Hi, I'd like us to do a toy camera quadcopter with guarded propellers that folds up into a ball. It's for families who fly in the living room and then throw the thing in a bag. We plan 100,000 a year and it will sell for about €40, so parts and assembly have to come in under €12. Folded, it must drop into our existing carton insert, which is 110 mm across and 105 mm high inside. Open, keep it under 240 mm over the guards, and under 100 g all up. Folding is by hand, no tools, and it has to stay open and stay shut by itself.

It should fly for 6 minutes on one 3.7 V rechargeable cell, which comes out to go on the USB charger we already sell (two-pole plug, 2 mm pitch), and still climb well at half charge. It flies with our 2.4 GHz handset and sends a live picture to a phone. It carries nothing but its own camera. People need to see which end is the front. It should stand up on its own for take-off, even on a 15 degree slope, because carpets and sofa arms are where it will be put down.

Children will be rough with it. It has to shrug off drifting into a wall, and survive somebody yanking it open by the outermost point of a guard with 10 N. I want one obvious on/off control, and pressing it must stop the motors even if the software has hung. The battery compartment has to need a tool and keep hold of its screw, as the toy rules (EN IEC 62115) ask. How it's made and who makes it is up to you.

The designer's answer:

**What the brief turns into**

- Lift: 100 g is 0.98 N, so each of four rotors must give at least 0.25 N to hover, and more to climb.
- Yank: 10 N at a guard's outermost point, 80 mm from its hinge, is 0.80 N·m at the hinge. It is 105 mm from the centre, so the body sees 1.05 N·m.
- Cost: €12 with a camera and radio inside leaves little for mechanics. That points to few moulds, cheap motors and no gears.

**Getting four guarded rotors into a 110 mm carton**

1. *Fold down, not flat.* Four equal guards side by side in a 110 mm circle can be 110 / (1 + √2) = 46 mm each, which leaves about 40 mm for a propeller. Ideal hover power goes with the inverse of diameter, so that costs 1.5 times the power of 60 mm propellers. Instead, four arms are petals of one 100 mm sphere and fold 80 degrees down round the body. The hinges sit 25 mm from the centre and 83 mm above the floor.

2. *Rotors under the arms.* Above the arms, they would stand outside the ball when folded. Below, they fold inside. Each rotor is 48 mm from its hinge, so neighbours are 103 mm apart. The span is 211 mm.

3. *A column and a round base.* The hub has 7.6 mm between its frame and the cap's flange, with the flight board in that space, so an 8 mm cell can't go there. The folded petals leave the ball's core free. A column 21 to 24 mm thick takes the camera and video module, and a 62 mm base takes the cell. Legs on the arms would need room in the fold.

**Lift from cheap motors**

4. *Brushed coreless motors, 7 x 20 mm, driving directly.* Brushless motors last longer but need four three-phase controllers; the cost aim rules them out. A propeller needs 1.36 N·mm at 23,000 rpm (3.3 W). The motor gives that at 1.95 A and 3.3 N·mm stalled. I estimate 0.295 N of thrust each, 1.18 N together.

5. *Motor held both ways.* Three ribs grip the can at 6.9 mm. Warm plastic relaxes, so the ribs run on as claws under the motor's face. Lift pushes the can up against three fins in the arm. The shafts point down, so clockwise propellers sit on anticlockwise motors.

6. *One 400 mAh, 40C cell.* Full throttle takes 4 x 1.95 + 0.3 = 8.1 A, and the cell can give 16 A.

**Arms that stay where they are put**

7. *An over-centre spring leaf.* A separate latch would add pieces and something to find with the fingers. A flat 0.4 mm steel leaf behind each hinge presses on two lobes of the arm. Open, 11 N at 1.9 mm gives 21 N·mm; folded, 18 N at 1.55 mm gives 28 N·mm. The arm's own weight asks about 4 N·mm.

8. *Lift goes into a stop, not the spring.* The open arm's shoulder butts on the hub's crown about 3 mm above the pin. The 10 N yank becomes roughly 250 N there, so a lintel backs the crown and ties the two cheeks.

9. *Closed guard rings above the blades.* Each reaches 2.3 mm past the blade tips at its outermost point. An open hoop would bend more; here a bridge under the arm closes the ring.

**One button, one battery door**

10. *The whole cap is the button.* It stands on a 3.4 N switch with 0.25 mm of travel. Under a harder push the board gives in its soft grommets, until the cap lands on four posts at 0.6 mm and they take the squeeze. The switch pulses the controller's reset pin in hardware, and pull-downs then shut the motor transistors.

11. *Door screw kept by a washer on its neck,* running in a brass M2 insert, since this screw is used at every charge.

**Making 100,000 a year**

- Hub shell, hub frame and arms: injection-moulded nylon with 30% glass, for the yank. The other moulded parts but the propellers: injection-moulded ABS. Both have mostly 0.9 to 1 mm walls with draft. All four arms, covers and rings are identical, so each needs one mould design. Cap and rings are sprayed gold.
- Hub shell: four slides for the pin holes. Arm: two slides for its bore. Column: one for the camera's window, one for the louvres. The hub frame and the other ABS parts need none.
- Propellers: moulded PP, which bends on a knock.
- Leaf: stamped flat from hard 301 strip, with no forming.
- Hinge pin: headed from steel wire, knurled and blackened.
- Flight board: 0.8 mm FR4, four layers. Foam pads: die cut.
- Bought: motors, cell, camera, Wi-Fi video module, switch, LEDs, connectors, grommets, screws, insert and washer.

**Wires**

- Two 0.8 mm leads run from each motor along the arm, under the hinge pin and into a plug. Folding slackens them.
- Two supply leads and four lamp leads use the column. Green lamps mark the front, blue the rear.
- The battery socket hangs on a loose lead and comes out with the cell.
- The handset aerial is a 30 mm wire, about a quarter wave at 2.4 GHz.

**Assembly, upside down, with the body screws all driven from below**

1. Press the motor into its cover; add arm, ring and three screws.
2. Drop the cap into the hub shell; screw the board over it.
3. Set in each arm, press its pin, slide in the greased leaf, plug in the motor.
4. Lead the wires through the column, fit camera and video module, and screw on the hub frame.
5. Join the wires to the board and close the hub.
6. Fit base roof, lamps, bowl, cell and door.
7. Press on the propellers with each pod's top supported.

For service, the cell comes out with one screw and propellers pull off. To reach the leaves, the base has to come off first, as it stands in the driver's way; then four screws open the hub. The hinge pins are meant to stay.

**Check against the brief**

The bigger cell, the bars under the rotors, the higher ring edge, the rest for the blades, the leaf's harder temper or smaller throw and the stronger motors asked for below aren't in the model that follows yet. They alter moulded parts, so its release waits for them. "Met" is said of the model as it is; carton, span, slope and the hold of the hinges have to be checked again with the new fold and base.

- Carton 110 x 105 mm: met, 100 mm across and 93 mm high.
- Under 240 mm open: met, 211 mm.
- Under 100 g: met on paper for the model as it is, open for the changed one. Piece by piece I estimate 84 g before wires, 4 g of it because the hub and arms are glass-filled nylon and not ABS. The wires add roughly 4 g by length and gauge. The bigger cell below adds about 10.5 g x 0.67 / 0.4 - 10.5 g = 7 g, and the bars and motors add more. To be added up again, then weighed.
- 6 minutes: missed. Hover takes about 4.5 A at 70 g, so 5.4 A at 84 g, plus 0.3 A for electronics; 0.4 Ah / 5.7 A is 4.2 minutes, and less with the wires' weight. It needs a bigger cell, sized for the full 100 g as the changes add weight: hover then takes 4.5 x 100 / 70 + 0.3 = 6.7 A, which is 0.67 Ah in 6 minutes, and more with smaller blades. The bay and base must grow with it, and it costs climb.
- Climb at half charge: thrust is 1.4 times the weight at 84 g. To be tested. At 100 g it would be 1.2, and less with smaller blades, which is too little to climb well, so the changed model needs stronger motors.
- One 3.7 V cell, removable: met. Its two-pole plug has the charger's 2 mm pitch; the fit is to be tested.
- Handset and live picture: provided for; to be tested.
- Front visible: met, by lamp colour.
- 15 degree slope: met by estimate. The foot's radius is 24.4 mm and the centre of mass about 64 mm up, so it tips at 21 degrees.
- Folding by hand: met, with at most 37 N x 2.7 mm / 80 mm = 1.3 N at the ring's tip.
- Stays open and shut: met at rest for a new leaf, 21 and 28 N·mm against the arm's 4, but not in a wall bump (below). Over centre the leaf sees 18.5 N x 7.2 mm / 0.128 mm³ = 1,040 MPa, and full-hard 301 yields at about 965, so it needs a harder temper or less throw. The blades must first be turned aside by hand to a pip on the ring, and nothing holds them there; the new fold must give them a rest.
- Wall bumps: missed; I expect it to take gentle ones only. From an estimated 4 N the ring bends into the blade. Sooner still, the arm folds: a wall meets the ring 10.3 mm below the pin, so (21 + 10 - 4) N·mm / 10.3 mm = 2.6 N beats leaf and hover lift. The ring's outermost edge must come up toward the pin's height. The blades are also open from below. Each arm needs bars under its rotor, tied to the ring, to keep children's fingers out and the ring off the blade. Folded as now, such bars would run into the base and each other, so the fold has to be laid out anew, most likely with smaller blades and less lift.
- 10 N yank: to be tested. In ABS I would expect a lasting set of about 1 degree at the stop, and up to 38 MPa in the hub frame, which leaves no margin. So the hub shell, hub frame and arms are glass-filled nylon, which bears roughly 100 MPa even when moist, at some cost in weight and price. What set remains at the stop has to be worked out again, and so has the stress in the guard ring, which is still ABS and takes the whole pull.
- One control that stops the motors: specified in the circuit; to be tested with hung software.
- Tool for the battery: met. Captive screw: provided for; the washer's hold on it is to be tested.
- €12: not costed; the changed model needs quotes for parts and assembly before release. Brushed direct drive, repeated arm parts and few slides serve it.

design.py (build123d, millimetres) builds the pieces and their assembly, and ends with product, the parts list, where each made piece names the folder of its shop programs. Its other words: bodies: what moves as one, the first standing still; joins: how the copies of a body hold; joints: a tree, each at 0 in the pose drawn; after: joints that move first; holds_by: the pair that keeps a setting, or hand, or load; flexible: thin and springy; stops: copies that meet at the end of a range; cables: drawn only; order: each copy with the way it comes from, and how far; show: about six seconds of the product at work; bends: pressed aside as the other moves; yearly: how many are made in a year; spec: the ratings, loads, sizes and flows of such a product; turn: leaves its place by turning; drives: what moves each axis; tools: tool points with their payload; balances: it walks, flies, swims or balances. Part 1 of 2:

FILE: design.py
"""Folding ball quadcopter: four petal arms with underslung rotors, on a hub that stands on a column and a round base."""

import functools
import math

from build123d import *


# ---- The ball and its axes
BALL_R, BALL_Z = 50, 43
HINGE_R, HINGE_Z = 25, 83
FOLD = 80
ROTOR_X = 48  # from the hinge
ARM_ANGLES = (270, 0, 90, 180)  # front left, rear left, rear right, front right
SPIN = (-1, 1, -1, 1)  # 1 is anticlockwise from above
BLADE_ANGLES = (24, 107, 50, 121)  # from each arm
BLADE_STOWED = 60  # the blades interleave round the column at this angle
FRONT = 225

# ---- Mouldings and screws
WALL, RIB_T, DRAFT, RIB_DRAFT, PLAY = 0.9, 1.2, 1, 0.6, 0.1
SCREW_D, SCREW_HEAD_D, SCREW_HEAD_H = 1.4, 2.7, 1.15
SHORT_SCREW, LONG_SCREW = 4, 5
PILOT_D, CLEAR_D, BOSS_D, TIP_ROOM = 1.1, 1.6, 3.2, 0.5
WELL_D = 3.2
COLLAR_D, COLLAR_T = 4.5, 0.4  # the washer that is headed on the board's screws

# ---- Hub; heights are from the hinge axes
HUB_HALF, HUB_WAIST, WAIST_R = 27.7, 24.9, 27.4
HUB_FLOOR = -2.9
FACET_FROM, FACET_SLOPE = 20, 41
CROWN_EDGE = 23.6  # the open arm's shoulder butts on it, and it takes the lift
CHEEK_Y, CHEEK_FROM, CHEEK_R = 8.65, 22.8, 2.6
HUB_SCREW_R = 22.8
CAP_D, CAP_GAP, CAP_SEAT, CAP_FLANGE_D = 30.5, 0.2, 5.6, 32.2
CAP_STEM_D, CAP_TRAVEL, CAP_FREE = 1.8, 0.25, 0.3  # the cap stands on the switch, this far short of the hub's collar
CAP_STOP, CAP_POST_D, CAP_POST_R = 0.6, 2.2, 15  # after this travel it lands on four posts of the frame
CAP_POST_BEARINGS = (28, 118, 208, 332)  # uneven, so that the frame meets the board one way only
GLOW_W = 9  # the gap in the cap's flange by which the red light reaches its rim
LINTEL_FROM, LINTEL_Z = 20.6, 2.3
HAUNCH_FROM, HAUNCH_FULL, HAUNCH_TO, HAUNCH_DROP = 4, 7.5, 9.5, 1.8  # each lintel deepens into its cheeks
FRAME_T, FRAME_OPENING_D, FRAME_OPENING_W, FRAME_LIP_L = 1, 19.8, 16, 8.4
SPOKE_FROM, SPOKE_Y, SPOKE_H = 12.8, 2.9, 2.4
TIE_X, TIE_L, TIE_W, TIE_H = 12.6, 17, 2, 1.5
WIRE_GAP_FROM = 18

# ---- Hinge
PIN_D, PIN_L, PIN_HEAD_D, PIN_HEAD_H, PIN_SEAT_Y = 2, 23, 3.2, 0.7, 11.5
PIN_BORE, PIN_GRIP, PIN_KNURL, LEAD_IN = 2.2, 1.97, 2.5, 0.3
KNUCKLE_R, ROOT_BAR_X, GROOVE_HALF, GROOVE_TOP = 2.5, 1.2, 1.2, 1.2  # the leads pass under the pin in a groove
HEEL_L, HEEL_DROP = 4.2, 1.6  # the folded arm's heels land flat on the frame's edge

# ---- Detent: a steel leaf stands behind each knuckle and presses on two greased lobes, which pass over centre as the arm folds.
# It presses with 11 N on the open arm, 37 N over centre and 18 N folded.
LOBE_THROW, LOBE_R, LOBE_ANGLE, LOBE_Y = 2.7, 1.4, 45, 3.1
LEAF_L, LEAF_W, LEAF_T, LEAF_CORNER, LEAF_SPAN = 22.6, 4.8, 0.4, 1.2, 20.6
LEAF_PRELOAD, LEAF_SEAT_T = 0.5, 1.5  # the flat leaf is drawn this far into the lobes; the pin's play takes 0.1 of it

# ---- Arm; x runs outward from the hinge
ARM_DEPTH, ARM_EDGE_R = 3.1, 0.5
SKIN_T = 1  # of the arms and the cap
OUTLINE_Z = 10  # the height at which the outline has these sizes
ROOT_HALF, FLARE_X, FLARE_R = 8.2, 6.3, 14
SHOULDER_OUT, SHOULDER_IN = (15.6, 15.1), (23.6, 11.1)
NECK_HALF, NECK_FROM, NECK_TO, NECK_ROOT_R, NECK_POD_R = 3.6, 23.4, 37, 6.5, 20
POD_R = 7.1
SLOT_X, SLOT_L, SLOT_W, SLOT_YS = 14.5, 8, 1, (4.6, 7.1)
WINDOW_X, WINDOW_L, WINDOW_W = 41.6, 4.6, 3.8
NECK_SCREW_X, ARM_BOSS_D, ARM_GRIP = 34.5, 3.1, 1.8
GIRDER_IN = ((0, 5.5), (7.4, 5.5), (10.4, 7.8), (23.4, 7.8))  # its inner face
GIRDER_OUT = ((0, 7.9), (5, 8), (9.8, 10.1), (23.4, 10.1))  # its outer face
GIRDER_DEPTH, FLANK_TO = 5, 12.5
CHANNEL_HALF, CHANNEL_TO, CHANNEL_RIB = 1.9, 31.3, 1.3
FIN_FROM, FIN_ANGLES = 1.9, (0, 105, -105)
COVER_FROM = 6.5
SLEEVE_TOP, SLEEVE_TOP_R, SLEEVE_TOP_TAIL_R = 17, 6.1, 3.2
SLEEVE_END, SLEEVE_END_R, SLEEVE_END_TAIL_R, SLEEVE_TAIL_ANGLE = -8, 4.5, 4.2, 26
SEAT_D, SEAT_L, GUIDE_TOP = 6.9, 6, 3  # over three ribs that bite on a 7 mm coreless motor and let air pass it
CLAW_D, CLAW_BORE = 8.7, 5  # the ribs run on as claws under the motor's face

# ---- Guard ring: a band of the ball between two edges, each given as the angle from the ring's axis at a bearing from the tip
RING_TILT, RING_T = 19.5, 1
RING_BEARINGS = (0, 45, 90, 120, 150, 180)
RING_OUTER = (45.3, 42.7, 41, 41.6, 45, 51)
RING_INNER = (38, 36, 34.3, 34.8, 35, 34.5)
RING_DEPTH = (1.7, 1.9, 2.4, 2.9, 3.2, 3.2)  # over the keel on its underside
KEEL_ACROSS = (0.04, 0.38, 0.75, 0.96)  # the keel's foot, crest and foot, as shares of the band's width
TAB_W, TAB_L, TAB_HEEL, TAB_DEPTH, TAB_SCREW_AT = 7, 5, 1.6, 4.7, (-1.8, -2.4)
BRIDGE_X, BRIDGE_W = 20.9, 3
PIP_D, PIP_H = 1.4, 0.8  # under the ring; the blade is turned to it before the arm is folded

# ---- Motor (7 x 20 coreless) and propeller
# A motor's hand is seen from its shaft's end, a propeller's from above. The shafts point down, so a CW propeller sits on a CCW motor.
MOTOR_D, MOTOR_L, MOTOR_FACE_Z = 7, 20, -12
SHAFT_D, SHAFT_L, BUSH_D, BUSH_H = 1, 5, 2.4, 0.4
PROP_D, PROP_Z = 60, -15.7
PROP_HUB_D, PROP_HUB_UP, PROP_HUB_DOWN, PROP_BORE, PROP_BORE_L = 3.8, 2.9, 2.6, 0.98, 4.2
BLADE_CAMBER, BLADE_EDGE = 0.05, 0.25
AEROFOIL = ((-1, 0), (-0.8, 0.55), (-0.4, 0.9), (0.4, 1), (0.85, 0.7), (1, 0))  # from the trailing edge to the leading one: place on the chord, share of the thickness
BLADE = (  # radius, width in plan, blade angle, thickness
    (1, 2.6, 28, 1.5), (4, 3.6, 28, 1.3), (8, 5.6, 25, 1.1), (13, 7.3, 18, 1), (18, 8.1, 14, 0.9),
    (23, 7.9, 11, 0.9), (27, 7, 9, 0.9), (29, 5.5, 8, 0.9), (PROP_D / 2, 3.2, 8, 0.8))

# ---- Flight board
BOARD_W, BOARD_CORNER, BOARD_T, BOARD_Z = 35, 20.9, 0.8, 0.9
BOARD_SCREW_R, BOARD_HOLE_D, BOARD_NOTCH_W = 18.4, 3.7, 2.4
GROMMET_D, GROMMET_BORE, GROMMET_LIP, GROMMET_SQUEEZE, POST_D = 4.8, 3, 0.7, 0.15, 4.2
BOARD_KEY_AT, BOARD_KEY_W, BOARD_FLOAT = (16.8, -8), 1.2, 0.4  # a fin of the hub shell stands in a notch of the board's edge
SWITCH_W, SWITCH_BODY_H, SWITCH_H, PLUNGER_D = 5.2, 0.8, 1.5, 2
MOTOR_SOCKET_AT, MOTOR_PITCH = 7.8, 2  # its back, along each arm
MOTOR_SOCKET_L, MOTOR_SOCKET_W, MOTOR_SOCKET_H = 7.2, 8, 2
LAMP_SOCKET_X, VIDEO_SOCKET_X, SIGNAL_PITCH = -3.1, 2.3, 1  # forward of the centre
SIGNAL_SOCKET_W, SIGNAL_SOCKET_H, PLUG_IN, PLUG_OUT = 2.9, 4.25, 3, 1.2
SUPPLY_PAD_X, SUPPLY_PITCH = -10.4, 2.8
AERIAL_AT = (-6.6, -6.6)

# ---- Column; x runs forward, heights are from its foot
COLUMN_Z, COLUMN_FOOT_R, COLUMN_TOP_R = 20, 10.5, 12
SPIGOT_D, SPIGOT_L, KEY_W, KEY_TO = 13, 1.2, 1.6, 7.7  # the leads pass through its bore with their plugs on
FOOT_SCREW_R, FOOT_SCREW_BEARINGS = 8.6, (135, 315)
EAR_SCREW_R, EAR_W, EAR_T, FLANGE_R = 14.8, 4.6, 1.6, 13
DOWEL_D, DOWEL_R, DOWEL_BEARING = 1.6, 12.1, 45  # turns the column to the front of the frame
LOUVRE_L, LOUVRE_W, LOUVRE_YS, LOUVRE_ZS = 5, 1.5, (-2.5, 2.5), (30, 38, 46)
CAMERA_Z, CAMERA_W, CAMERA_T, CAMERA_FACE_X, CRADLE_X = 40, 8, 4.2, 9.7, 8.6
LENS_D, LENS_L, HOOD_D, HOOD_X = 6, 3.2, 8.6, 13
VIDEO_W, VIDEO_L, VIDEO_T, VIDEO_Z, SHIELD = 19.4, 30, 0.8, 28.9, (1.8, 14, 16)
CAMERA_SOCKET = (1, 8, 2.6)  # on the video module's lower edge, for the camera's flat cable
GROOVE_Y, GROOVE_W, GROOVE_L = 8.6, 1, 14
CAMERA_PAD = (7, 7, 4.5)

# ---- Base; x runs forward, heights are from the floor
BASE_R, SEAM_Z, SEAM_LAND, BOWL_CENTRE_Z = 31, 11, 0.7, 23
BASE_WALL, ROOF_TOP_T = 1, 1.4  # of the sole and the door, and under the column
FLARE_VIA, FLARE_END, SHOULDER, SHOULDER_VIA = (14.4, 16.9), (20, 15), (27, 14.1), (29.4, 13.3)
LIP_R, LIP_H, LIP_L = 29.7, 1, 16
BASE_KEY_R = 28.5  # a rib of the bowl stands in a gap of the roof's lip
BASE_SCREW_R, BASE_SCREW_BEARINGS, BASE_SEAT_Z = 26, (90, 270), 5
BATTERY = (20, 38, 8)  # 3.7 V 400 mAh pouch cell
BAY = (21, 40, 9.5)
POCKET_X, POCKET_W, DOOR_LAP, DOOR_CORNER_R = -18, 24, 0.7, 2
HOOP_Y, HOOP_W, END_POST_W, END_POST_H = 16.2, 2.4, 4, 7
DOOR_SCREW_X, DOOR_EAR_R, DOOR_SEAT_Z, DOOR_WELL_D = 15.5, 4.2, 1.5, 4.2
DOOR_SCREW_D, DOOR_SCREW_L, DOOR_NECK_D, DOOR_NECK_L, DOOR_HEAD = 2, 6, 1.4, 2.4, (3.8, 1.3)  # M2 captive screw
KEEPER_D, KEEPER_T, INSERT_D, INSERT_L, INSERT_BOSS_D = 3.6, 0.4, 3, 3, 5.6  # its retaining washer, and an M2 heat-set insert
DOOR_TAB_Y, DOOR_TAB_W, DOOR_TAB_L = 9, 3.4, 1.6
VENT_L, VENT_W, VENT_YS = 14, 1.3, (9.5, 12, 14.5, 17)
BATTERY_PAD, PAD_CORNER_R = (14, 14, 2), 1
POWER_SOCKET, POWER_SOCKET_AT, POWER_GRIP = (4.8, 8, 6.6), (-14.6, -3), 6  # 2.0 mm pitch; it lies on a loose lead beside the cell, and comes out with it
LED_D, LED_FLANGE_D, LED_FLANGE_H, LED_L, LED_LEAD_L = 3, 3.8, 1, 5.2, 4  # 3 mm lamp
LED_R, LED_Z, FORK_W = 25.6, 9.4, 5.6  # its dome looks out of the bowl's rim


# ---- Sizes that follow from these
def polar(radius, angle):
    return radius * math.cos(math.radians(angle)), radius * math.sin(math.radians(angle))


def tan(angle):
    return math.tan(math.radians(angle))


HUB_CENTRE = Vector(0, 0, BALL_Z - HINGE_Z)
PETAL_CENTRE = Vector(-HINGE_R, 0, BALL_Z - HINGE_Z).rotate(Axis.Y, -FOLD)  # the ball's centre, as the open arm carries it
SKIN_R, RIM_R = BALL_R - SKIN_T, BALL_R - ARM_DEPTH
COVER_R, GIRDER_R, TAB_R = RIM_R + WALL, BALL_R - GIRDER_DEPTH, BALL_R - TAB_DEPTH
FRAME_Z = HINGE_Z + HUB_FLOOR - FRAME_T
COLUMN_H = FRAME_Z - COLUMN_Z
MOTOR_BACK_Z = MOTOR_FACE_Z + MOTOR_L
SWITCH_Z = BOARD_Z + BOARD_T
POST_Z, POST_END = SWITCH_Z + GROMMET_LIP - GROMMET_SQUEEZE, BOARD_Z - GROMMET_LIP + GROMMET_SQUEEZE
BAY_TOP = BASE_WALL + BAY[2]
LOBE = Vector(polar(LOBE_THROW, 180 + LOBE_ANGLE))  # its centre, in x and z
LEAF_X, LEAF_Z = HINGE_R + LOBE.X - LOBE_R + LEAF_PRELOAD - LEAF_T, LINTEL_Z - 2 * PLAY - LEAF_W / 2  # its back and its middle
KEEPER_Z = DOOR_SEAT_Z + BASE_WALL
INSERT_Z = KEEPER_Z + KEEPER_T + 2 * PLAY + BASE_WALL
UP = (Align.CENTER, Align.CENTER, Align.MIN)
DOWN = (Align.CENTER, Align.CENTER, Align.MAX)


def petal_z(radius, x, y=0):
    """Height of the open arm's sphere of that radius."""
    return PETAL_CENTRE.Z + math.sqrt(radius**2 - (x - PETAL_CENTRE.X) ** 2 - y**2)


SHOULDER_EDGE = Plane((Vector(SHOULDER_IN) + Vector(SHOULDER_OUT)) / 2, x_dir=Vector(SHOULDER_IN) - Vector(SHOULDER_OUT), z_dir=(0, 0, 1))
TAB_SCREW = SHOULDER_EDGE.from_local_coords(TAB_SCREW_AT)
ARM_SCREWS = ((TAB_SCREW.X, TAB_SCREW.Y), (TAB_SCREW.X, -TAB_SCREW.Y), (NECK_SCREW_X, 0))


def arm_screw_seat(x, y):
    return petal_z(BALL_R, x - PILOT_D / 2, y) - WALL - TIP_ROOM - LONG_SCREW


# ---- Shapes that several pieces share
def ball(radius, centre):
    return Solid.make_sphere(radius, Plane(centre, x_dir=(0, 0, -1), z_dir=(0, 1, 0)))


def peg(d, z0, z1, at=(0, 0), draft=RIB_DRAFT):
    """A round boss or core pin of diameter d at z0, which narrows toward z1."""
    height = abs(z1 - z0)
    plane = Plane((*at, z0), z_dir=(0, 0, z1 - z0))
    return Solid.make_cone(d / 2, d / 2 - height * tan(draft), height, plane) if draft else Solid.make_cylinder(d / 2, height, plane)


def rib(length, width, z0, z1, at=(0, 0), angle=0, draft=RIB_DRAFT):
    """A block of that length and width at z0, which narrows toward z1."""
    less = 2 * abs(z1 - z0) * tan(draft)
    ends = [Plane.XY.offset(z) * Wire.make_rect(length - k, width - k) for z, k in ((z0, 0), (z1, less))]
    return Pos(*at) * Rot(0, 0, angle) * Solid.make_loft(ends, ruled=True)


def slab(x0, x1, y0, y1, z0=-BALL_R, z1=BALL_R):
    return Solid.make_box(x1 - x0, y1 - y0, z1 - z0, Plane((x0, y0, z0)))


def drafted(x0, x1, y0, y1, z0, z1):
    """A block with those sides at z0, which narrows toward z1."""
    return rib(x1 - x0, y1 - y0, z0, z1, ((x0 + x1) / 2, (y0 + y1) / 2))


def pilot(z0, depth, at=(0, 0)):
    """The hole for a tapping screw that enters at z0 and goes up, with its lead-in."""
    lead = (CLEAR_D - PILOT_D) / 2
    return peg(PILOT_D, z0, z0 + depth, at) + Solid.make_cone(CLEAR_D / 2, PILOT_D / 2, lead, Plane((*at, z0)))


def around(shape, angles=(0, 90, 180, 270)):
    return [shape.rotate(Axis.Z, angle) for angle in angles]


def both_sides(shape):
    return [shape, shape.mirror(Plane.XZ)]


DIAGONALS = (45, 135, 225, 315)


# ---- Hub
def hub_outline(inset=0.0):
    with BuildSketch() as outline:
        Rectangle(2 * (HUB_HALF - inset), 2 * (HUB_HALF - inset))
        with PolarLocations(HUB_WAIST + WAIST_R, 4, 45):
            Circle(WAIST_R + inset, mode=Mode.SUBTRACT)
    return outline.sketch


def hub_crown(inset=0.0):
    """The top of the ball, with a facet between each two arms."""
    start = (FACET_FROM, 0, HUB_CENTRE.Z + math.sqrt(BALL_R**2 - FACET_FROM**2))
    facet = Plane(start, x_dir=(0, 1, 0), z_dir=Vector(0, 0, 1).rotate(Axis.Y, FACET_SLOPE)).offset(-inset)
    with BuildPart() as crown:
        add(ball(BALL_R - inset, HUB_CENTRE))
        add(around(facet * Solid.make_cylinder(BALL_R / 2, BALL_R / 5), DIAGONALS), mode=Mode.SUBTRACT)
    return crown.part


def hub_room(wall=WALL):
    """The inside of the hub shell, with the four mouths in which the arms turn."""
    with BuildSketch(Plane.XY.offset(HUB_FLOOR)) as floor:
        add(hub_outline(wall))
        Rectangle(2 * (CHEEK_FROM + WALL - wall), 2 * (CHEEK_FROM + WALL - wall), mode=Mode.INTERSECT)
    mouth = rib(4 * HINGE_R, 2 * CHEEK_Y, HUB_FLOOR, CAP_SEAT)
    with BuildPart() as room:
        extrude(floor.sketch, amount=BALL_R + HUB_CENTRE.Z - HUB_FLOOR, taper=DRAFT)
        add(around(mouth, (0, 90)))
        add(hub_crown(wall), mode=Mode.INTERSECT)
        add(around(mouth & Solid.make_box(HINGE_R, 4 * CHEEK_Y, BALL_R, Plane((CROWN_EDGE, -2 * CHEEK_Y, -BALL_R / 2)))))
    return room.part


def along_hinge(d, y0, y1, x=0.0):
    return Solid.make_cylinder(d / 2, abs(y1 - y0), Plane((x, y0, 0), x_dir=(0, 0, -1), z_dir=(0, y1 - y0, 0)))


def leaf_seat():
    """The block behind one cheek on which an end of the detent's leaf bears."""
    lean = (LEAF_Z + LEAF_W / 2 - HUB_FLOOR) * tan(RIB_DRAFT)
    block = drafted(LEAF_X - LEAF_SEAT_T, HINGE_R, LEAF_SPAN / 2 - lean, LEAF_SPAN, CAP_SEAT, HUB_FLOOR)
    return block - drafted(LEAF_X - lean, HUB_HALF, 0, LEAF_L / 2 + 2 * PLAY + lean, HUB_FLOOR, CAP_SEAT)


def haunch():
    """Ties one end of a lintel into its cheek and the leaf's seat, round a pocket for the leaf's ear."""
    low, end = LINTEL_Z - HAUNCH_DROP, LEAF_L / 2 - 4 * PLAY
    with BuildPart() as tie:
        with BuildSketch(Plane.YZ.offset(LINTEL_FROM)):
            Polygon((HAUNCH_FROM, LINTEL_Z), (HAUNCH_FULL, low), (end, low), (end, LINTEL_Z), align=None)
        extrude(amount=CROWN_EDGE - LINTEL_FROM)
        add(drafted(LINTEL_FROM, HINGE_R, 0, LEAF_L, LINTEL_Z, low), mode=Mode.INTERSECT)
        add(drafted(LEAF_X - 3 * PLAY, HINGE_R, HAUNCH_TO, LEAF_L, low, LINTEL_Z), mode=Mode.SUBTRACT)
    return tie.part


@functools.cache
def make_hub_shell():
    reach = HUB_HALF / 1.5
    with BuildPart() as shell:
        add(hub_crown())
        add(around(along_hinge(2 * CHEEK_R, -reach, reach, HINGE_R) + rib(2 * CHEEK_R, 2 * reach, 0, HUB_FLOOR, (HINGE_R, 0), draft=0)))
        extrude(Pos(0, 0, HUB_FLOOR) * hub_outline(), amount=BALL_R / 3, taper=DRAFT, mode=Mode.INTERSECT)
        add(hub_room(), mode=Mode.SUBTRACT)
        # Lintels that back each open stop and tie its cheeks, clear of the knuckle and its lobes; seats for the leaves
        lintel = slab(LINTEL_FROM, CROWN_EDGE, -LEAF_SPAN / 2, LEAF_SPAN / 2, LINTEL_Z, BALL_R / 3) + both_sides(haunch())
        lintel -= along_hinge(2 * (KNUCKLE_R + 2 * PLAY), -CHEEK_Y, CHEEK_Y, HINGE_R)
        lintel -= along_hinge(2 * (LOBE_THROW + LOBE_R + 2 * PLAY), -LOBE_Y - 4 * PLAY, LOBE_Y + 4 * PLAY, HINGE_R)
        room = hub_room(WALL / 2)
        add([one for feature in (lintel, *both_sides(leaf_seat())) for one in around(feature & room)])
        # Collar for the cap, posts and key for the flight board, and bosses for the frame
        key = rib(2 * RIB_T, BOARD_KEY_W, CAP_SEAT + WALL, BOARD_Z, (BOARD_KEY_AT[0] + RIB_T, BOARD_KEY_AT[1]))
        inner = [peg(CAP_D + 2 * (CAP_GAP + WALL), CAP_SEAT + CAP_FREE, BALL_R / 3, draft=0), key,
                 *around(peg(POST_D, CAP_SEAT + WALL, POST_Z, (BOARD_SCREW_R, 0)) + peg(GROMMET_BORE, POST_Z, POST_END, (BOARD_SCREW_R, 0)), DIAGONALS),
                 *around(peg(BOSS_D, CAP_SEAT, HUB_FLOOR, (HUB_SCREW_R, 0)), DIAGONALS)]
        crown = hub_crown(WALL / 2)
        add([feature & crown for feature in inner])
        add(peg(CAP_D + 2 * CAP_GAP, CAP_SEAT - WALL, BALL_R / 3, draft=0), mode=Mode.SUBTRACT)
        add(around(pilot(POST_END, SHORT_SCREW + TIP_ROOM, (BOARD_SCREW_R, 0)), DIAGONALS), mode=Mode.SUBTRACT)
        add(around(pilot(HUB_FLOOR, LONG_SCREW - FRAME_T + TIP_ROOM, (HUB_SCREW_R, 0)), DIAGONALS), mode=Mode.SUBTRACT)
        # Each pin goes through both cheeks, with its head sunk into one
        add(around(along_hinge(PIN_GRIP, -reach, reach, HINGE_R) + along_hinge(PIN_HEAD_D + 2 * PLAY, PIN_SEAT_Y, reach, HINGE_R)), mode=Mode.SUBTRACT)
    return shell.part


@functools.cache
def make_cap():
    top = BALL_R + HUB_CENTRE.Z
    with BuildPart() as cap:
        add(peg(CAP_D, CAP_SEAT, top + 1, draft=DRAFT))
        add(ball(BALL_R, HUB_CENTRE), mode=Mode.INTERSECT)
        with Locations((0, 0, CAP_SEAT)):
            Cylinder(CAP_FLANGE_D / 2, WALL, align=DOWN)
        add(slab(0, CAP_D, -GLOW_W / 2, GLOW_W / 2, 0, top).rotate(Axis.Z, FRONT) - peg(CAP_D, 0, top, draft=0), mode=Mode.SUBTRACT)
        add(peg(CAP_D - 2 * WALL, CAP_SEAT - WALL, top, draft=DRAFT) & ball(SKIN_R, HUB_CENTRE), mode=Mode.SUBTRACT)
        add(peg(CAP_STEM_D, top - WALL / 2, SWITCH_Z + SWITCH_H, draft=DRAFT))
    return cap.part


@functools.cache
def make_hub_frame():
    """Closes the hub, shuts the detents' leaves in and carries the column. Its edges stop the folded arms, and its posts the cap."""
    under = HUB_FLOOR - FRAME_T
    with BuildPart() as frame:
        with BuildSketch(Plane.XY.offset(under)):
            add(hub_outline())
            with PolarLocations(HINGE_R - HEEL_DROP, 4):
                Rectangle(HINGE_R, 2 * CHEEK_Y, align=(Align.MIN, Align.CENTER), mode=Mode.SUBTRACT)
            with PolarLocations(WIRE_GAP_FROM, 4):
                RectangleRounded(HINGE_R, 2 * (LOBE_Y + 4 * PLAY), WALL, align=(Align.MIN, Align.CENTER), mode=Mode.SUBTRACT)
        extrude(amount=FRAME_T)
        # Lips that locate the hub shell
        with BuildSketch(Plane.XY.offset(HUB_FLOOR)):
            add(hub_outline(WALL + PLAY))
            add(hub_outline(2 * WALL + PLAY), mode=Mode.SUBTRACT)
            with PolarLocations(HUB_SCREW_R, 4, 45):
                Rectangle(2 * BOSS_D, FRAME_LIP_L, mode=Mode.INTERSECT)
                Circle(BOSS_D / 2 + 3 * PLAY, mode=Mode.SUBTRACT)
        extrude(amount=WALL)
        # Two ribs on each spoke, from the column to the hub's screw, ties between the spokes, and the posts that rise through the board
        spoke = rib(HUB_SCREW_R - SPOKE_FROM, RIB_T, HUB_FLOOR, HUB_FLOOR + SPOKE_H, ((HUB_SCREW_R + SPOKE_FROM) / 2, SPOKE_Y))
        add([side for one in both_sides(spoke) for side in around(one, DIAGONALS)])
        add(around(rib(TIE_W, TIE_L, HUB_FLOOR, HUB_FLOOR + TIE_H, (TIE_X, 0))))
        add(around(peg(CAP_POST_D, HUB_FLOOR, CAP_SEAT - WALL - CAP_STOP, (CAP_POST_R, 0)), CAP_POST_BEARINGS))
        # Spigot and dowel hole for the column, and the opening for the leads
        add(peg(2 * (COLUMN_TOP_R - WALL - PLAY), under, under - WALL, draft=0))
        add(peg(2 * (COLUMN_TOP_R - 2 * WALL - PLAY), under, under - WALL, draft=0), mode=Mode.SUBTRACT)
        with BuildSketch(Plane.XY.offset(under)):
            Circle(FRAME_OPENING_D / 2)
            Rectangle(2 * FRAME_OPENING_D, FRAME_OPENING_W, rotation=FRONT, mode=Mode.INTERSECT)
        extrude(amount=FRAME_T, mode=Mode.SUBTRACT)
        dowel = polar(DOWEL_R, FRONT + DOWEL_BEARING)
        add(peg(DOWEL_D + 2 * (PLAY + WALL), HUB_FLOOR, HUB_FLOOR + TIE_H, dowel))
        add(peg(DOWEL_D + 2 * PLAY, under, HUB_FLOOR + 2 * PLAY, dowel), mode=Mode.SUBTRACT)
        add(slab(SUPPLY_PAD_X - RIB_T, 0, -SUPPLY_PITCH, SUPPLY_PITCH).rotate(Axis.Z, FRONT), mode=Mode.SUBTRACT)
        boss = rib(BOSS_D, 2 * SPOKE_Y, HUB_FLOOR, HUB_FLOOR + SPOKE_H, (EAR_SCREW_R, 0))
        add(around(boss, DIAGONALS))
        add(around(pilot(under, LONG_SCREW, (EAR_SCREW_R, 0)), DIAGONALS), mode=Mode.SUBTRACT)
        with PolarLocations(HUB_SCREW_R, 4, 45):
            Hole(CLEAR_D / 2)
    return frame.part


def leaf_corners():
    """The upper edge dips under each haunch, and rises again in an ear that keeps the leaf square on its seat."""
    x, y, ear = LEAF_L / 2, LEAF_W / 2, HAUNCH_TO + 3 * PLAY
    half = [(x - LEAF_CORNER, -y), (x, LEAF_CORNER - y), (x, y - LEAF_CORNER), (ear, y - LEAF_CORNER + x - ear),
            (ear, y - HAUNCH_DROP), (HAUNCH_FULL - 2 * PLAY, y - HAUNCH_DROP), (HAUNCH_FROM - 2 * PLAY, y)]
    return half + [(-a, b) for a, b in half[::-1]]


def make_detent_leaf():
    with BuildPart() as leaf:
        with BuildSketch() as blank:
            Polygon(*leaf_corners(), align=None)
            fillet(blank.vertices(), LEAF_T)
        extrude(amount=LEAF_T)
    return leaf.part


def make_hinge_pin():
    with BuildPart() as pin:
        Cylinder(PIN_D / 2, PIN_L, align=DOWN)
        Cylinder(PIN_HEAD_D / 2, PIN_HEAD_H, align=UP)
        chamfer(pin.edges().sort_by(Axis.Z)[0], 0.3)
        fillet(pin.edges().sort_by(Axis.Z)[-1], 0.3)
    return pin.part


# ---- Arm
@functools.cache
def arm_outline():
    to_pod = Vector(ROTOR_X - NECK_TO, -NECK_HALF)
    opening = math.degrees(math.asin(POD_R / to_pod.length) + math.atan2(to_pod.Y, to_pod.X))
    tangent = Vector(ROTOR_X, 0) + Vector(polar(POD_R, 90 + opening))
    root = -KNUCKLE_R - WALL / 2
    with BuildSketch() as outline:
        with BuildLine():
            Polyline((root, 0), (root, ROOT_HALF), (FLARE_X, ROOT_HALF), SHOULDER_OUT, SHOULDER_IN, (NECK_FROM, NECK_HALF), (NECK_TO, NECK_HALF), tangent)
            RadiusArc(tangent, (ROTOR_X + POD_R, 0), POD_R)
            mirror(about=Plane.XZ)
        make_face()
        for x, radius in ((FLARE_X, FLARE_R), (NECK_FROM, NECK_ROOT_R), (NECK_TO, NECK_POD_R)):
            fillet(outline.vertices().filter_by_position(Axis.X, x - 0.01, x + 0.01), radius)
    return outline.sketch


@functools.cache
def arm_prism(inset=0.0):
    """The arm's outline, drawn in by inset, as an upright body with draft."""
    low, high = -2 * KNUCKLE_R, 2 * OUTLINE_Z
    foot = arm_outline().wire().offset_2d((OUTLINE_Z - low) * tan(DRAFT) - inset, Kind.INTERSECTION)
    with BuildPart() as prism:
        extrude(Pos(0, 0, low) * Face(foot), amount=high - low, dir=(0, 0, 1), taper=DRAFT)
    return prism.part


def ring_joint(length, width, out=0.0, draft=0):
    """An upright block on the left shoulder's edge, where the ring meets the arm; it begins that far out, and runs inward."""
    return SHOULDER_EDGE * rib(width, length, 2 * OUTLINE_Z, -OUTLINE_Z, (0, out - length / 2), draft=draft)


def girder():
    """The deep rib that leads the ring's load from its tab to the knuckle, where it ends in a heel."""
    high = petal_z(BALL_R, NECK_FROM, ROOT_HALF)
    with BuildPart() as beam:
        with BuildSketch(Plane.XY.offset(high)):
            Polygon(*GIRDER_IN, *GIRDER_OUT[::-1], align=None)
        extrude(amount=-high - 2 * KNUCKLE_R, taper=RIB_DRAFT)
        add(ball(SKIN_R + WALL / 2, PETAL_CENTRE) & arm_prism(WALL / 3), mode=Mode.INTERSECT)
        add(ball(GIRDER_R, PETAL_CENTRE) & slab(HEEL_L, BALL_R, 0, BALL_R), mode=Mode.SUBTRACT)
        add(ball(RIM_R, PETAL_CENTRE) & slab(BRIDGE_X - BRIDGE_W / 2 - 2 * PLAY, BALL_R, 0, BALL_R), mode=Mode.SUBTRACT)
        add(slab(-BALL_R, -HEEL_DROP, 0, BALL_R).rotate(Axis.Y, -FOLD), mode=Mode.SUBTRACT)
    return beam.part


def arm_slots():
    with BuildSketch() as slots:
        with Locations([(SLOT_X, side * y) for y in SLOT_YS for side in (1, -1)]):
            SlotOverall(SLOT_L, SLOT_W)
    return slots.sketch


def knuckle(radius=KNUCKLE_R):
    return along_hinge(2 * radius, -2 * CHEEK_Y, 2 * CHEEK_Y) + slab(0, radius, -2 * CHEEK_Y, 2 * CHEEK_Y, 0, 3 * KNUCKLE_R)


def knuckle_bore():
    """One half of the pin's bore through the knuckle, with its lead-in."""
    mouth = Plane((0, ROOT_HALF - LEAD_IN / 2, 0), x_dir=(0, 0, -1), z_dir=(0, 1, 0))
    return along_hinge(PIN_BORE, 0, CHEEK_Y) + Solid.make_cone(PIN_BORE / 2, PIN_BORE / 2 + 2 * LEAD_IN, 2 * LEAD_IN, mouth)


def detent_lobes():
    """They lie below the pin when the arm is open and above it when it is folded, so the leaf presses the arm against either stop."""
    with BuildPart() as lobes:
        with BuildSketch(Plane.XZ):
            SlotCenterPoint(LOBE / 2, LOBE, 2 * LOBE_R)
        extrude(amount=LOBE_Y, both=True)
    return lobes.part


@functools.cache
def make_arm():
    skin, mid, rim = ball(SKIN_R, PETAL_CENTRE), ball(SKIN_R + WALL / 2, PETAL_CENTRE), ball(RIM_R, PETAL_CENTRE)
    wide, stop = 2 * CHEEK_Y, CROWN_EDGE - HINGE_R
    with BuildPart() as arm:
        add(arm_prism())
        add(ball(BALL_R, PETAL_CENTRE), mode=Mode.INTERSECT)
        back = arm.faces().filter_by(GeomType.SPHERE)[0].edges()
        square = [edge for edge in back if edge.center().X < -KNUCKLE_R or SHOULDER_OUT[0] + 1 < edge.center().X < SHOULDER_IN[0] - 1]
        fillet(back - square, ARM_EDGE_R)
        # The shoulder that continues the hub's crown and butts on its edge
        add(rib(-2 * stop, 2 * (ROOT_HALF - PLAY), 0, CAP_SEAT, draft=0) & ball(BALL_R, HUB_CENTRE - Vector(HINGE_R, 0, 0)))
        add([rim, slab(-BALL_R, stop, -wide, wide), slab(-BALL_R, ROOT_BAR_X, -wide, wide, z1=0)], mode=Mode.SUBTRACT)
        # The hollow underside, with the girders and the walls of the wire channel
        flank = slab(0, FLANK_TO, GIRDER_OUT[0][1] - WALL / 2, wide) - slab(GIRDER_IN[1][0], BALL_R, 0, GIRDER_OUT[2][1] - WALL / 2)
        add((arm_prism(SKIN_T) & skin & slab(ROOT_BAR_X, 2 * BALL_R, -wide, wide)) - both_sides(flank), mode=Mode.SUBTRACT)
        add(both_sides(ring_joint(3 * WALL, TAB_W + 3 * PLAY, WALL) & skin), mode=Mode.SUBTRACT)
        add(both_sides(girder()))
        add(both_sides(drafted(0, CHANNEL_TO, CHANNEL_HALF, CHANNEL_HALF + CHANNEL_RIB, SLEEVE_TOP + WALL, 0) & mid - rim))
        add(both_sides(drafted(BRIDGE_X - RIB_T / 2, BRIDGE_X + RIB_T / 2, CHANNEL_HALF + WALL / 2, ROOT_HALF, SLEEVE_TOP, OUTLINE_Z) & mid - rim))
        # Knuckle and lobes, with the groove for the leads
        add(knuckle() & arm_prism() & (mid + slab(-BALL_R, 0, -wide, wide) + along_hinge(2 * KNUCKLE_R, -wide, wide)))
        add(detent_lobes() & rib(wide, 2 * LOBE_Y, 0, -wide))
        add(rib(wide, 2 * GROOVE_HALF, -2 * KNUCKLE_R, CAP_SEAT + WALL) & skin + slab(-wide, wide, -wide, wide, z1=GROOVE_TOP) - slab(-wide, ROOT_BAR_X, -wide, wide, GROOVE_TOP), mode=Mode.SUBTRACT)
        add(both_sides(knuckle_bore()), mode=Mode.SUBTRACT)
        # Screw bosses, of which two stand on the girders and reach into the ring's tabs
        for x, y in ARM_SCREWS:
            foot = arm_screw_seat(x, y) + ARM_GRIP
            add(peg(ARM_BOSS_D, foot + 2 * SHORT_SCREW, foot, (x, y)) & mid)
            if y:
                add(rib(ARM_BOSS_D - 2 * PLAY, 2 * RIB_T, foot + 2 * SHORT_SCREW, foot, (x, y - math.copysign(RIB_T, y))) & mid)
            add(pilot(foot, LONG_SCREW - ARM_GRIP + TIP_ROOM, (x, y)), mode=Mode.SUBTRACT)
        # Three fins reach into the sleeve: they steady it, seat its rim and take the motor's thrust
        fin = rib(POD_R, RIB_T, petal_z(BALL_R, ROTOR_X), MOTOR_BACK_Z, (FIN_FROM + POD_R / 2, 0))
        pod = (sleeve_body(WALL + PLAY) & mid) + (arm_prism(WALL / 2) & mid - ball(COVER_R + PLAY / 2, PETAL_CENTRE))
        add([Pos(ROTOR_X, 0) * one & pod for one in around(fin, FIN_ANGLES)])
        # Vent slots and the pod's window
        extrude(arm_slots(), amount=BALL_R / 2, mode=Mode.SUBTRACT)
        with BuildSketch():
            with Locations((WINDOW_X, 0)):
                RectangleRounded(WINDOW_L, WINDOW_W, 0.4)
        extrude(amount=BALL_R / 2, mode=Mode.SUBTRACT)
    return arm.part


def sleeve_body(inset=0.0):
    """The motor pod: round below, and drawn out toward the hub above, where the leads leave."""
    sections = []
    for z, radius, tail in ((SLEEVE_END, SLEEVE_END_R, SLEEVE_END_TAIL_R), (SLEEVE_TOP, SLEEVE_TOP_R, SLEEVE_TOP_TAIL_R)):
        back = (radius - tail) / math.sin(math.radians(SLEEVE_TAIL_ANGLE))
        (ax, ay), (bx, by) = polar(radius - inset, 90 + SLEEVE_TAIL_ANGLE), polar(tail - inset, 90 + SLEEVE_TAIL_ANGLE)
        with BuildSketch(Plane((ROTOR_X, 0, z))) as section:
            with BuildLine():
                ThreePointArc((ax, -ay), (radius - inset, 0), (ax, ay))
                Line((ax, ay), (bx - back, by))
                ThreePointArc((bx - back, by), (inset - tail - back, 0), (bx - back, -by))
                Line((bx - back, -by), (ax, -ay))
            make_face()
        sections.append(section.sketch.face())
    with BuildPart() as body:
        loft(sections, ruled=True)
    return body.part


@functools.cache
def make_arm_cover():
    """Closes the arm's wire channel and carries the motor's sleeve. The motor goes in from above, and lies between its claws and the arm's fins."""
    inside, mid, rim = ball(COVER_R, PETAL_CENTRE), ball(COVER_R - WALL / 2, PETAL_CENTRE), ball(RIM_R, PETAL_CENTRE)
    seat_top, motor, screw = SLEEVE_END + SEAT_L, (ROTOR_X, 0), (NECK_SCREW_X, 0)
    seat = arm_screw_seat(*screw)
    with BuildPart() as cover:
        add(arm_prism(SKIN_T + PLAY))
        add(both_sides(slab(-BALL_R, CHANNEL_TO + 2 * PLAY, CHANNEL_HALF - PLAY, BALL_R)), mode=Mode.SUBTRACT)
        add(inside - rim, mode=Mode.INTERSECT)
        add(slab(COVER_FROM, CHANNEL_TO, -WALL / 2, WALL / 2, 0) & ball(SKIN_R, PETAL_CENTRE) - mid)
        split(bisect_by=Plane.YZ.offset(COVER_FROM), keep=Keep.TOP)
        add(sleeve_body() & mid)
        ribs = [Pos(motor) * one for one in around(rib(MOTOR_D, RIB_T + 2 * PLAY, SLEEVE_END, GUIDE_TOP, (MOTOR_D / 2 + RIB_T, 0)), (0, 120, 240))]
        add(sleeve_body(WALL) - ribs, mode=Mode.SUBTRACT)
        claws = around(rib(MOTOR_D, RIB_T + 2 * PLAY, SLEEVE_END, MOTOR_FACE_Z - WALL, (MOTOR_D / 2 + RIB_T, 0)), (0, 120, 240))
        add([Pos(motor) * claw & peg(CLAW_D, SLEEVE_END, MOTOR_FACE_Z - WALL, motor) for claw in claws])
        add([peg(CLAW_BORE, SLEEVE_END, PROP_Z, motor, 0), peg(SEAT_D, MOTOR_FACE_Z, seat_top, motor, 0)], mode=Mode.SUBTRACT)
        add(Solid.make_cone(SEAT_D / 2, SEAT_D / 2 + LEAD_IN, GUIDE_TOP - seat_top, Plane((*motor, seat_top))), mode=Mode.SUBTRACT)
        add(peg(ARM_BOSS_D + 2 * WALL + 2 * PLAY, seat + 2 * SHORT_SCREW, seat, screw) & mid)
        add([peg(ARM_BOSS_D + 2 * PLAY, seat + ARM_GRIP + 2 * SHORT_SCREW, seat + ARM_GRIP, screw), peg(CLEAR_D, seat, seat + LONG_SCREW, screw, 0)], mode=Mode.SUBTRACT)
    return cover.part


RING_PLANE = Plane(PETAL_CENTRE, x_dir=Vector(1, 0, 0).rotate(Axis.Y, RING_TILT), z_dir=Vector(0, 0, 1).rotate(Axis.Y, RING_TILT))


def ring_edge(places):
    """A closed curve round the ring through places (distance from the ball's centre, angle from the ring's axis), one at each bearing."""
    half = list(zip(RING_BEARINGS, places))
    whole = half[::-1] + [(-bearing, place) for bearing, place in half[1:-1]]
    return Edge.make_spline([RING_PLANE.from_local_coords(Vector(0, 0, far).rotate(Axis.Y, angle).rotate(Axis.Z, bearing)) for bearing, (far, angle) in whole], periodic=True)


@functools.cache
def ring_cone(angles):
    """All that lies within one of the ring's edges, as seen from the ball's centre."""
    edges = [Wire(ring_edge([(height / polar(1, angle)[0], angle) for angle in angles])) for height in (BALL_R / 2, BALL_R + 1)]
    return Solid.make_loft(edges, ruled=True)


def ring_keel():
    """Stiffens the band from below, most toward the arm, and leaves its edges thin."""
    foot = [RING_T - 3 * PLAY] * len(RING_DEPTH)
    edges = [ring_edge([(BALL_R - depth, inner + share * (outer - inner)) for depth, inner, outer in zip(depths, RING_INNER, RING_OUTER)])
             for share, depths in zip(KEEL_ACROSS, (foot, RING_DEPTH, RING_DEPTH, foot))]
    return Solid(Shell([Face.make_surface_from_curves(a, b) for a, b in zip(edges, edges[1:] + edges[:1])])).fix()


def tab_corner(grow, z0, z1):
    """The corner of the left tab in which the arm's boss stands, grown all round at z0; it narrows toward z1."""
    radius = ARM_BOSS_D / 2 + PLAY + grow
    with BuildPart() as corner:
        with BuildSketch(Plane((TAB_SCREW.X + radius, TAB_SCREW.Y + radius, z0))):
            RectangleRounded(2 * TAB_W, 2 * TAB_W, radius, align=Align.MAX)
        extrude(amount=z1 - z0, taper=RIB_DRAFT)
    return corner.part


@functools.cache
def make_guard_ring():
    """A closed ring: under the arm its ends are deep tabs, joined by a bridge that bears on the girders and holds the cover up."""
    girder_y, deep, seat = GIRDER_OUT[-1][1] + PLAY, ball(TAB_R, PETAL_CENTRE), arm_screw_seat(*ARM_SCREWS[0])
    pip = RING_PLANE.from_local_coords(Vector(0, 0, BALL_R - RING_DEPTH[2]).rotate(Axis.Y, (RING_INNER[1] + RING_OUTER[1]) / 2).rotate(Axis.Z, BLADE_STOWED))
    with BuildPart() as tab:
        add(ring_joint(TAB_L + TAB_HEEL, TAB_W, TAB_HEEL, RIB_DRAFT) & ball(SKIN_R, PETAL_CENTRE))
        add(deep - tab_corner(WALL, seat + 2 * LONG_SCREW, seat), mode=Mode.SUBTRACT)
        add(slab(0, BALL_R, girder_y, BALL_R, seat), mode=Mode.INTERSECT)
        add([tab_corner(PLAY / 2, seat + ARM_GRIP + LONG_SCREW, seat + ARM_GRIP), peg(CLEAR_D, seat, seat + LONG_SCREW, ARM_SCREWS[0], 0)], mode=Mode.SUBTRACT)
    with BuildPart() as ring:
        add(ball(BALL_R, PETAL_CENTRE) - ball(BALL_R - RING_T, PETAL_CENTRE))
        add(ring_cone(RING_OUTER), mode=Mode.INTERSECT)
        add(ring_cone(RING_INNER), mode=Mode.SUBTRACT)
        add(ring_keel())
        add(both_sides(ring_joint(4 * TAB_L, 3.5 * TAB_W, PLAY)), mode=Mode.SUBTRACT)
        add(both_sides(tab.part))
        add(slab(BRIDGE_X - BRIDGE_W / 2, BRIDGE_X + BRIDGE_W / 2, -girder_y - WALL, girder_y + WALL, 0) & ball(RIM_R, PETAL_CENTRE) - deep)
        add(peg(PIP_D, pip.Z + PIP_H, pip.Z - PIP_H, (pip.X, pip.Y), 5))
    return ring.part


# ---- Propellers
def blade_line(radius, width, angle, thickness=0.0, side=0, hand=1):
    """The blade's back (side = 1), face (-1) or camber line (0) at one radius, from the trailing edge to the leading one."""
    height = lambda along, share: along * width / 2 * tan(angle) + BLADE_CAMBER * width * (1 - along**2) + side * (BLADE_EDGE + share * (thickness - BLADE_EDGE)) / 2
    places = [along for along, _ in AEROFOIL]
    return Edge.make_spline([Vector(radius, hand * along * width / 2, height(along, share)) for along, share in AEROFOIL], parameters=places)


@functools.cache
def make_propeller_ccw():
    sections = []
    for row in BLADE:
        back, face = blade_line(*row, side=1), blade_line(*row, side=-1)
        sections.append(Wire([back, Edge.make_line(back @ 1, face @ 1), face, Edge.make_line(face @ 0, back @ 0)]))
    with BuildPart() as propeller:
        add(peg(PROP_HUB_D, 0, PROP_HUB_UP, draft=0))
        add(peg(PROP_HUB_D, 0, -PROP_HUB_DOWN, draft=0))
        fillet(propeller.edges().sort_by(Axis.Z)[0], 0.8)
        add(around(Solid.make_loft(sections), (0, 180)))
        # Bore for the 1 mm motor shaft, on whose end the lift seats it
        add(peg(PROP_BORE, PROP_HUB_UP, PROP_HUB_UP - PROP_BORE_L, draft=0), mode=Mode.SUBTRACT)
        add(peg(PROP_BORE + 0.6, PROP_HUB_UP, PROP_HUB_UP - 0.5, draft=45), mode=Mode.SUBTRACT)
    return propeller.part


def make_propeller_cw():
    with BuildPart() as propeller:
        mirror(make_propeller_ccw(), about=Plane.XZ)
    return propeller.part


# ---- Column
def column_body(inset=0.0):
    return Solid.make_cone(COLUMN_FOOT_R - inset, COLUMN_TOP_R - inset, COLUMN_H)


def forward(d, x0, x1, z=0.0, draft=0.0):
    return Pos(0, 0, z) * Rot(0, 90, 0) * peg(d, x0, x1, draft=draft)


def spigot_outline(grow=0.0):
    with BuildSketch() as outline:
        Circle(SPIGOT_D / 2 + grow)
        Rectangle(KEY_W + 2 * grow, KEY_TO + grow, align=(Align.CENTER, Align.MIN))
    return outline.sketch


def louvres():
    """The slots in the column's back, by which the video module's heat leaves."""
    with BuildPart() as slots:
        with BuildSketch(Plane.YZ.offset(-FLANGE_R - WALL)):
            with Locations([(y, z) for y in LOUVRE_YS for z in LOUVRE_ZS]):
                SlotOverall(LOUVRE_L, LOUVRE_W, rotation=90)
        extrude(amount=FLANGE_R / 3)
    return slots.part


@functools.cache
def make_column():
    """Holds the camera and the video module, and leads the wires down to the base."""
    groove_top, deep = VIDEO_Z + GROOVE_L, 5
    with BuildPart() as column:
        add(column_body())
        add(forward(HOOD_D, COLUMN_FOOT_R - 1, HOOD_X, CAMERA_Z, 6))
        with BuildSketch(Plane.XY.offset(COLUMN_H - EAR_T)):
            Circle(FLANGE_R)
            for angle in (0, 90):
                SlotCenterToCenter(2 * EAR_SCREW_R, EAR_W, rotation=angle)
        extrude(amount=EAR_T, taper=DRAFT)
        add(peg(DOWEL_D, COLUMN_H, COLUMN_H + FRAME_T, polar(DOWEL_R, DOWEL_BEARING), 5))
        # The room inside, less the guides for the video module, the cradle that keeps the camera level and the bosses for the base
        guides = both_sides(rib(GROOVE_W + 2 * WALL + 2 * (groove_top + GROOVE_L) * tan(RIB_DRAFT), deep, 0, groove_top, (0, GROOVE_Y - VIDEO_Z * tan(RIB_DRAFT) + deep / 2)))
        grooves = rib(GROOVE_W + 2 * VIDEO_L * tan(RIB_DRAFT), VIDEO_W + 2 * PLAY + 2 * VIDEO_L * tan(RIB_DRAFT), COLUMN_H, VIDEO_Z)
        lean = CAMERA_Z * tan(RIB_DRAFT)
        cradle = both_sides(rib(deep, WALL + 2 * lean, 0, CAMERA_Z + CAMERA_W / 4, (CRADLE_X - lean + deep / 2, (CAMERA_W + WALL) / 2 + PLAY)))
        bosses = around(peg(BOSS_D, 0, LONG_SCREW, (FOOT_SCREW_R, 0)), FOOT_SCREW_BEARINGS)
        room = split(column_body(WALL), Plane.XY.offset(WALL), Keep.TOP, mode=Mode.PRIVATE)
        add(room - [guide - grooves for guide in guides] - cradle - bosses, mode=Mode.SUBTRACT)
        extrude(spigot_outline(), amount=-SPIGOT_L)
        add([peg(SPIGOT_D - 2 * WALL, -SPIGOT_L, WALL, draft=0), peg(SPIGOT_D - 2 * WALL + 4 * LEAD_IN, WALL, 0, draft=45)], mode=Mode.SUBTRACT)
        add(forward(LENS_D + 2 * PLAY, 0, HOOD_X, CAMERA_Z), mode=Mode.SUBTRACT)
        add(louvres(), mode=Mode.SUBTRACT)
        add(around(pilot(0, LONG_SCREW - ROOF_TOP_T + TIP_ROOM, (FOOT_SCREW_R, 0)), FOOT_SCREW_BEARINGS), mode=Mode.SUBTRACT)
        add(around(peg(CLEAR_D, COLUMN_H - EAR_T, COLUMN_H, (EAR_SCREW_R, 0), 0)), mode=Mode.SUBTRACT)
    return column.part


# ---- Base
@functools.cache
def roof_body(inset=0.0):
    with BuildSketch() as whole:
        with BuildLine():
            Line((0, COLUMN_Z), (COLUMN_FOOT_R, COLUMN_Z))
            ThreePointArc((COLUMN_FOOT_R, COLUMN_Z), FLARE_VIA, FLARE_END)
            Line(FLARE_END, SHOULDER)
            ThreePointArc(SHOULDER, SHOULDER_VIA, (BASE_R, SEAM_Z + SEAM_LAND))
            Polyline((BASE_R, SEAM_Z + SEAM_LAND), (BASE_R, 0), (0, 0))
            mirror(about=Plane.YZ)
        make_face()
        if inset:
            offset(amount=-inset, kind=Kind.INTERSECTION)
        with Locations((0, SEAM_Z)):
            Rectangle(2 * BASE_R, COLUMN_Z, align=Align.MIN, mode=Mode.INTERSECT)
    with BuildPart() as body:
        revolve(Plane.XZ * whole.sketch, Axis.Z)
    return body.part


def bowl_body(inset=0.0):
    radius = math.hypot(BASE_R, BOWL_CENTRE_Z - SEAM_Z + SEAM_LAND)
    return Solid.make_sphere(radius - inset, Plane((0, 0, BOWL_CENTRE_Z), x_dir=(*polar(1, 20), 0), z_dir=(0, 0, 1))) & peg(2 * (BASE_R - inset), inset, SEAM_Z, draft=0)

def lamp_seat(x0, x1, up):
    """The U-shaped seat for a lamp, open upward (1) or downward (-1)."""
    return forward(LED_D + 2 * PLAY, x0, x1, LED_Z) + rib(x1 - x0, LED_D + 2 * PLAY, LED_Z, LED_Z + up * LED_D, ((x0 + x1) / 2, 0), draft=0)


def base_key(grow=0.0):
    return slab(BASE_KEY_R - 2 * grow, BASE_R, -RIB_T / 2 - grow, RIB_T / 2 + grow, 0, SEAM_Z)


@functools.cache
def make_base_roof():
    """Carries the lamps, and is screwed to the column's foot."""
    within = roof_body(WALL / 2) + peg(2 * (BASE_R - BASE_WALL), SEAM_Z, 0, draft=0)
    top = SHOULDER[1] + 1
    with BuildPart() as roof:
        add(roof_body())
        add(split(roof_body(WALL), Plane.XY.offset(COLUMN_Z - ROOF_TOP_T), Keep.BOTTOM, mode=Mode.PRIVATE), mode=Mode.SUBTRACT)
        # Four lips that locate the bowl; the front one has a gap for its key
        lip = peg(2 * LIP_R, SEAM_Z - LIP_H, top, draft=0) - peg(2 * (LIP_R - RIB_T), SEAM_Z - LIP_H, top, draft=0)
        lip -= [*around(slab(LIP_L / 2, BASE_R, LIP_L / 2, BASE_R)), base_key(2 * PLAY)]
        bosses = around(peg(BOSS_D + PLAY, top, BASE_SEAT_Z + BASE_WALL, (BASE_SCREW_R, 0)), BASE_SCREW_BEARINGS)
        # Each lamp's flange lies between a fork and a rib
        fork = rib(RIB_T, FORK_W, top, LED_Z - LED_D / 2, (LED_R + LED_FLANGE_H + RIB_T / 2, 0)) - lamp_seat(LED_R, BASE_R, -1)
        behind = rib(RIB_T, LED_D, top, LED_Z + 0.5, (LED_R - RIB_T / 2, 0))
        # A fin keeps the battery's socket down on the door
        fin = rib(POWER_SOCKET[0] - WALL, RIB_T + 2 * PLAY, COLUMN_Z, BASE_WALL + POWER_SOCKET[2] + PLAY, POWER_SOCKET_AT)
        add([feature & within for feature in (lip, *bosses, *around(fork, DIAGONALS), *around(behind, DIAGONALS), fin)])
        add(around(pilot(BASE_SEAT_Z + BASE_WALL, LONG_SCREW - BASE_WALL + TIP_ROOM, (BASE_SCREW_R, 0)), BASE_SCREW_BEARINGS), mode=Mode.SUBTRACT)
        extrude(Pos(0, 0, COLUMN_Z) * spigot_outline(PLAY), amount=-2 * BASE_WALL, mode=Mode.SUBTRACT)
        add(around(peg(CLEAR_D, COLUMN_Z, COLUMN_Z - ROOF_TOP_T, (FOOT_SCREW_R, 0), 0), FOOT_SCREW_BEARINGS), mode=Mode.SUBTRACT)
    return roof.part


def hatch_outline(grow, ear=True):
    """The opening for the battery and its plug, grown all round; with the ear for the door's screw."""
    radius = DOOR_CORNER_R + grow - DOOR_LAP
    with BuildSketch() as outline:
        RectangleRounded(BAY[0] + 2 * grow, BAY[1] + 2 * grow, radius)
        with Locations((POCKET_X - grow, 0)):
            RectangleRounded(-POCKET_X, POCKET_W + 2 * grow, radius, align=(Align.MIN, Align.CENTER))
        if ear:
            SlotCenterPoint((DOOR_SCREW_X / 2, 0), (DOOR_SCREW_X, 0), 2 * (DOOR_EAR_R + grow - DOOR_LAP))
    return outline.sketch


@functools.cache
def make_base_bowl():
    """The sole on which the craft stands, with the battery's cage."""
    within = bowl_body(BASE_WALL / 2)
    screw = (DOOR_SCREW_X, 0)
    with BuildPart() as bowl:
        add(bowl_body())
        add(bowl_body(WALL) & slab(-BASE_R, BASE_R, -BASE_R, BASE_R, BASE_WALL), mode=Mode.SUBTRACT)
        extrude(Pos(0, 0, BASE_WALL / 2) * hatch_outline(DOOR_LAP + PLAY + BASE_WALL), amount=1.5 * BASE_WALL)
        extrude(hatch_outline(DOOR_LAP + PLAY), amount=BASE_WALL, mode=Mode.SUBTRACT)
        extrude(hatch_outline(0, ear=False), amount=2 * BASE_WALL, mode=Mode.SUBTRACT)
        add(both_sides(rib(4 * DOOR_TAB_L, DOOR_TAB_W + 4 * PLAY, BASE_WALL, 3 * BASE_WALL, (POCKET_X, DOOR_TAB_Y), draft=0)), mode=Mode.SUBTRACT)
        # Two hoops and two end posts for the cell, and a post beside its plug
        lean = 2 * BAY[2] * tan(DRAFT)
        hoop = rib(BAY[0] + 2 * RIB_T, HOOP_W, 2 * BASE_WALL, BAY_TOP + RIB_T, (0, HOOP_Y), draft=DRAFT) - rib(BAY[0], 2 * HOOP_W + lean, 2 * BASE_WALL, BAY_TOP, (0, HOOP_Y), draft=DRAFT)
        add(both_sides(hoop))
        add(both_sides(rib(END_POST_W, BASE_WALL + PLAY, 2 * BASE_WALL, END_POST_H, (0, BAY[1] / 2 + (BASE_WALL + PLAY) / 2))))
        add(rib(BASE_WALL + PLAY, END_POST_W, 2 * BASE_WALL, END_POST_H, (POCKET_X - (BASE_WALL + PLAY) / 2, 0)))
        # Boss for the insert, which goes in from above, over recesses for the door's well and the screw's washer
        add(peg(DOOR_WELL_D + 4 * BASE_WALL + 2 * PLAY, 2 * BASE_WALL, KEEPER_Z + BASE_WALL, screw, 0))
        add(peg(INSERT_BOSS_D, KEEPER_Z + BASE_WALL, INSERT_Z + INSERT_L, screw))
        add([peg(DOOR_WELL_D + 2 * BASE_WALL + 2 * PLAY, 0, KEEPER_Z, screw, 0), peg(KEEPER_D + 4 * PLAY, 0, INSERT_Z - BASE_WALL, screw, 0)], mode=Mode.SUBTRACT)
        add([peg(DOOR_SCREW_D + 2 * PLAY, 0, INSERT_Z, screw, 0), peg(INSERT_D, INSERT_Z, INSERT_Z + INSERT_L, screw, 0)], mode=Mode.SUBTRACT)
        # The key for the roof, and a window in the rim for each lamp
        add(base_key() & within)
        add(around(lamp_seat(LED_R, BASE_R + 1, 1), DIAGONALS), mode=Mode.SUBTRACT)
        # Wells for the screws, and a saddle under each lamp
        add([well & within for well in around(peg(WELL_D + 2 * BASE_WALL, 0, BASE_SEAT_Z + BASE_WALL, (BASE_SCREW_R, 0), DRAFT), BASE_SCREW_BEARINGS)])
        add(around(peg(WELL_D, 0, BASE_SEAT_Z, (BASE_SCREW_R, 0), DRAFT), BASE_SCREW_BEARINGS), mode=Mode.SUBTRACT)
        add(around(peg(CLEAR_D, 0, SEAM_Z, (BASE_SCREW_R, 0), 0), BASE_SCREW_BEARINGS), mode=Mode.SUBTRACT)
        add([saddle & within for saddle in around(rib(BASE_WALL + PLAY, LED_D - 1, 0, LED_Z - LED_D / 2, (LED_R + LED_FLANGE_H + BASE_WALL / 2, 0)), DIAGONALS)])
    return bowl.part


@functools.cache
def make_battery_door():
    screw = (DOOR_SCREW_X, 0)
    with BuildPart() as door:
        with BuildSketch():
            add(hatch_outline(DOOR_LAP))
            with Locations([(0, side * y) for y in VENT_YS for side in (1, -1)]):
                SlotOverall(VENT_L, VENT_W, mode=Mode.SUBTRACT)
        extrude(amount=BASE_WALL)
        with Locations([(POCKET_X - DOOR_LAP, side * DOOR_TAB_Y, BASE_WALL) for side in (1, -1)]):
            Box(2 * DOOR_TAB_L, DOOR_TAB_W, RIB_T, align=UP)
        add(peg(DOOR_WELL_D + 2 * BASE_WALL, BASE_WALL, KEEPER_Z, screw, 0))
        add(peg(DOOR_WELL_D, 0, DOOR_SEAT_Z, screw, 0), mode=Mode.SUBTRACT)
        add(peg(DOOR_SCREW_D + PLAY, 0, BAY_TOP, screw, 0), mode=Mode.SUBTRACT)
    return door.part


def foam_pad(length, width, thickness):
    with BuildPart() as pad:
        with BuildSketch():
            RectangleRounded(length, width, PAD_CORNER_R)
        extrude(amount=thickness)
    return pad.part


def make_battery_pad():
    return foam_pad(*BATTERY_PAD)


def make_camera_pad():
    return foam_pad(*CAMERA_PAD)
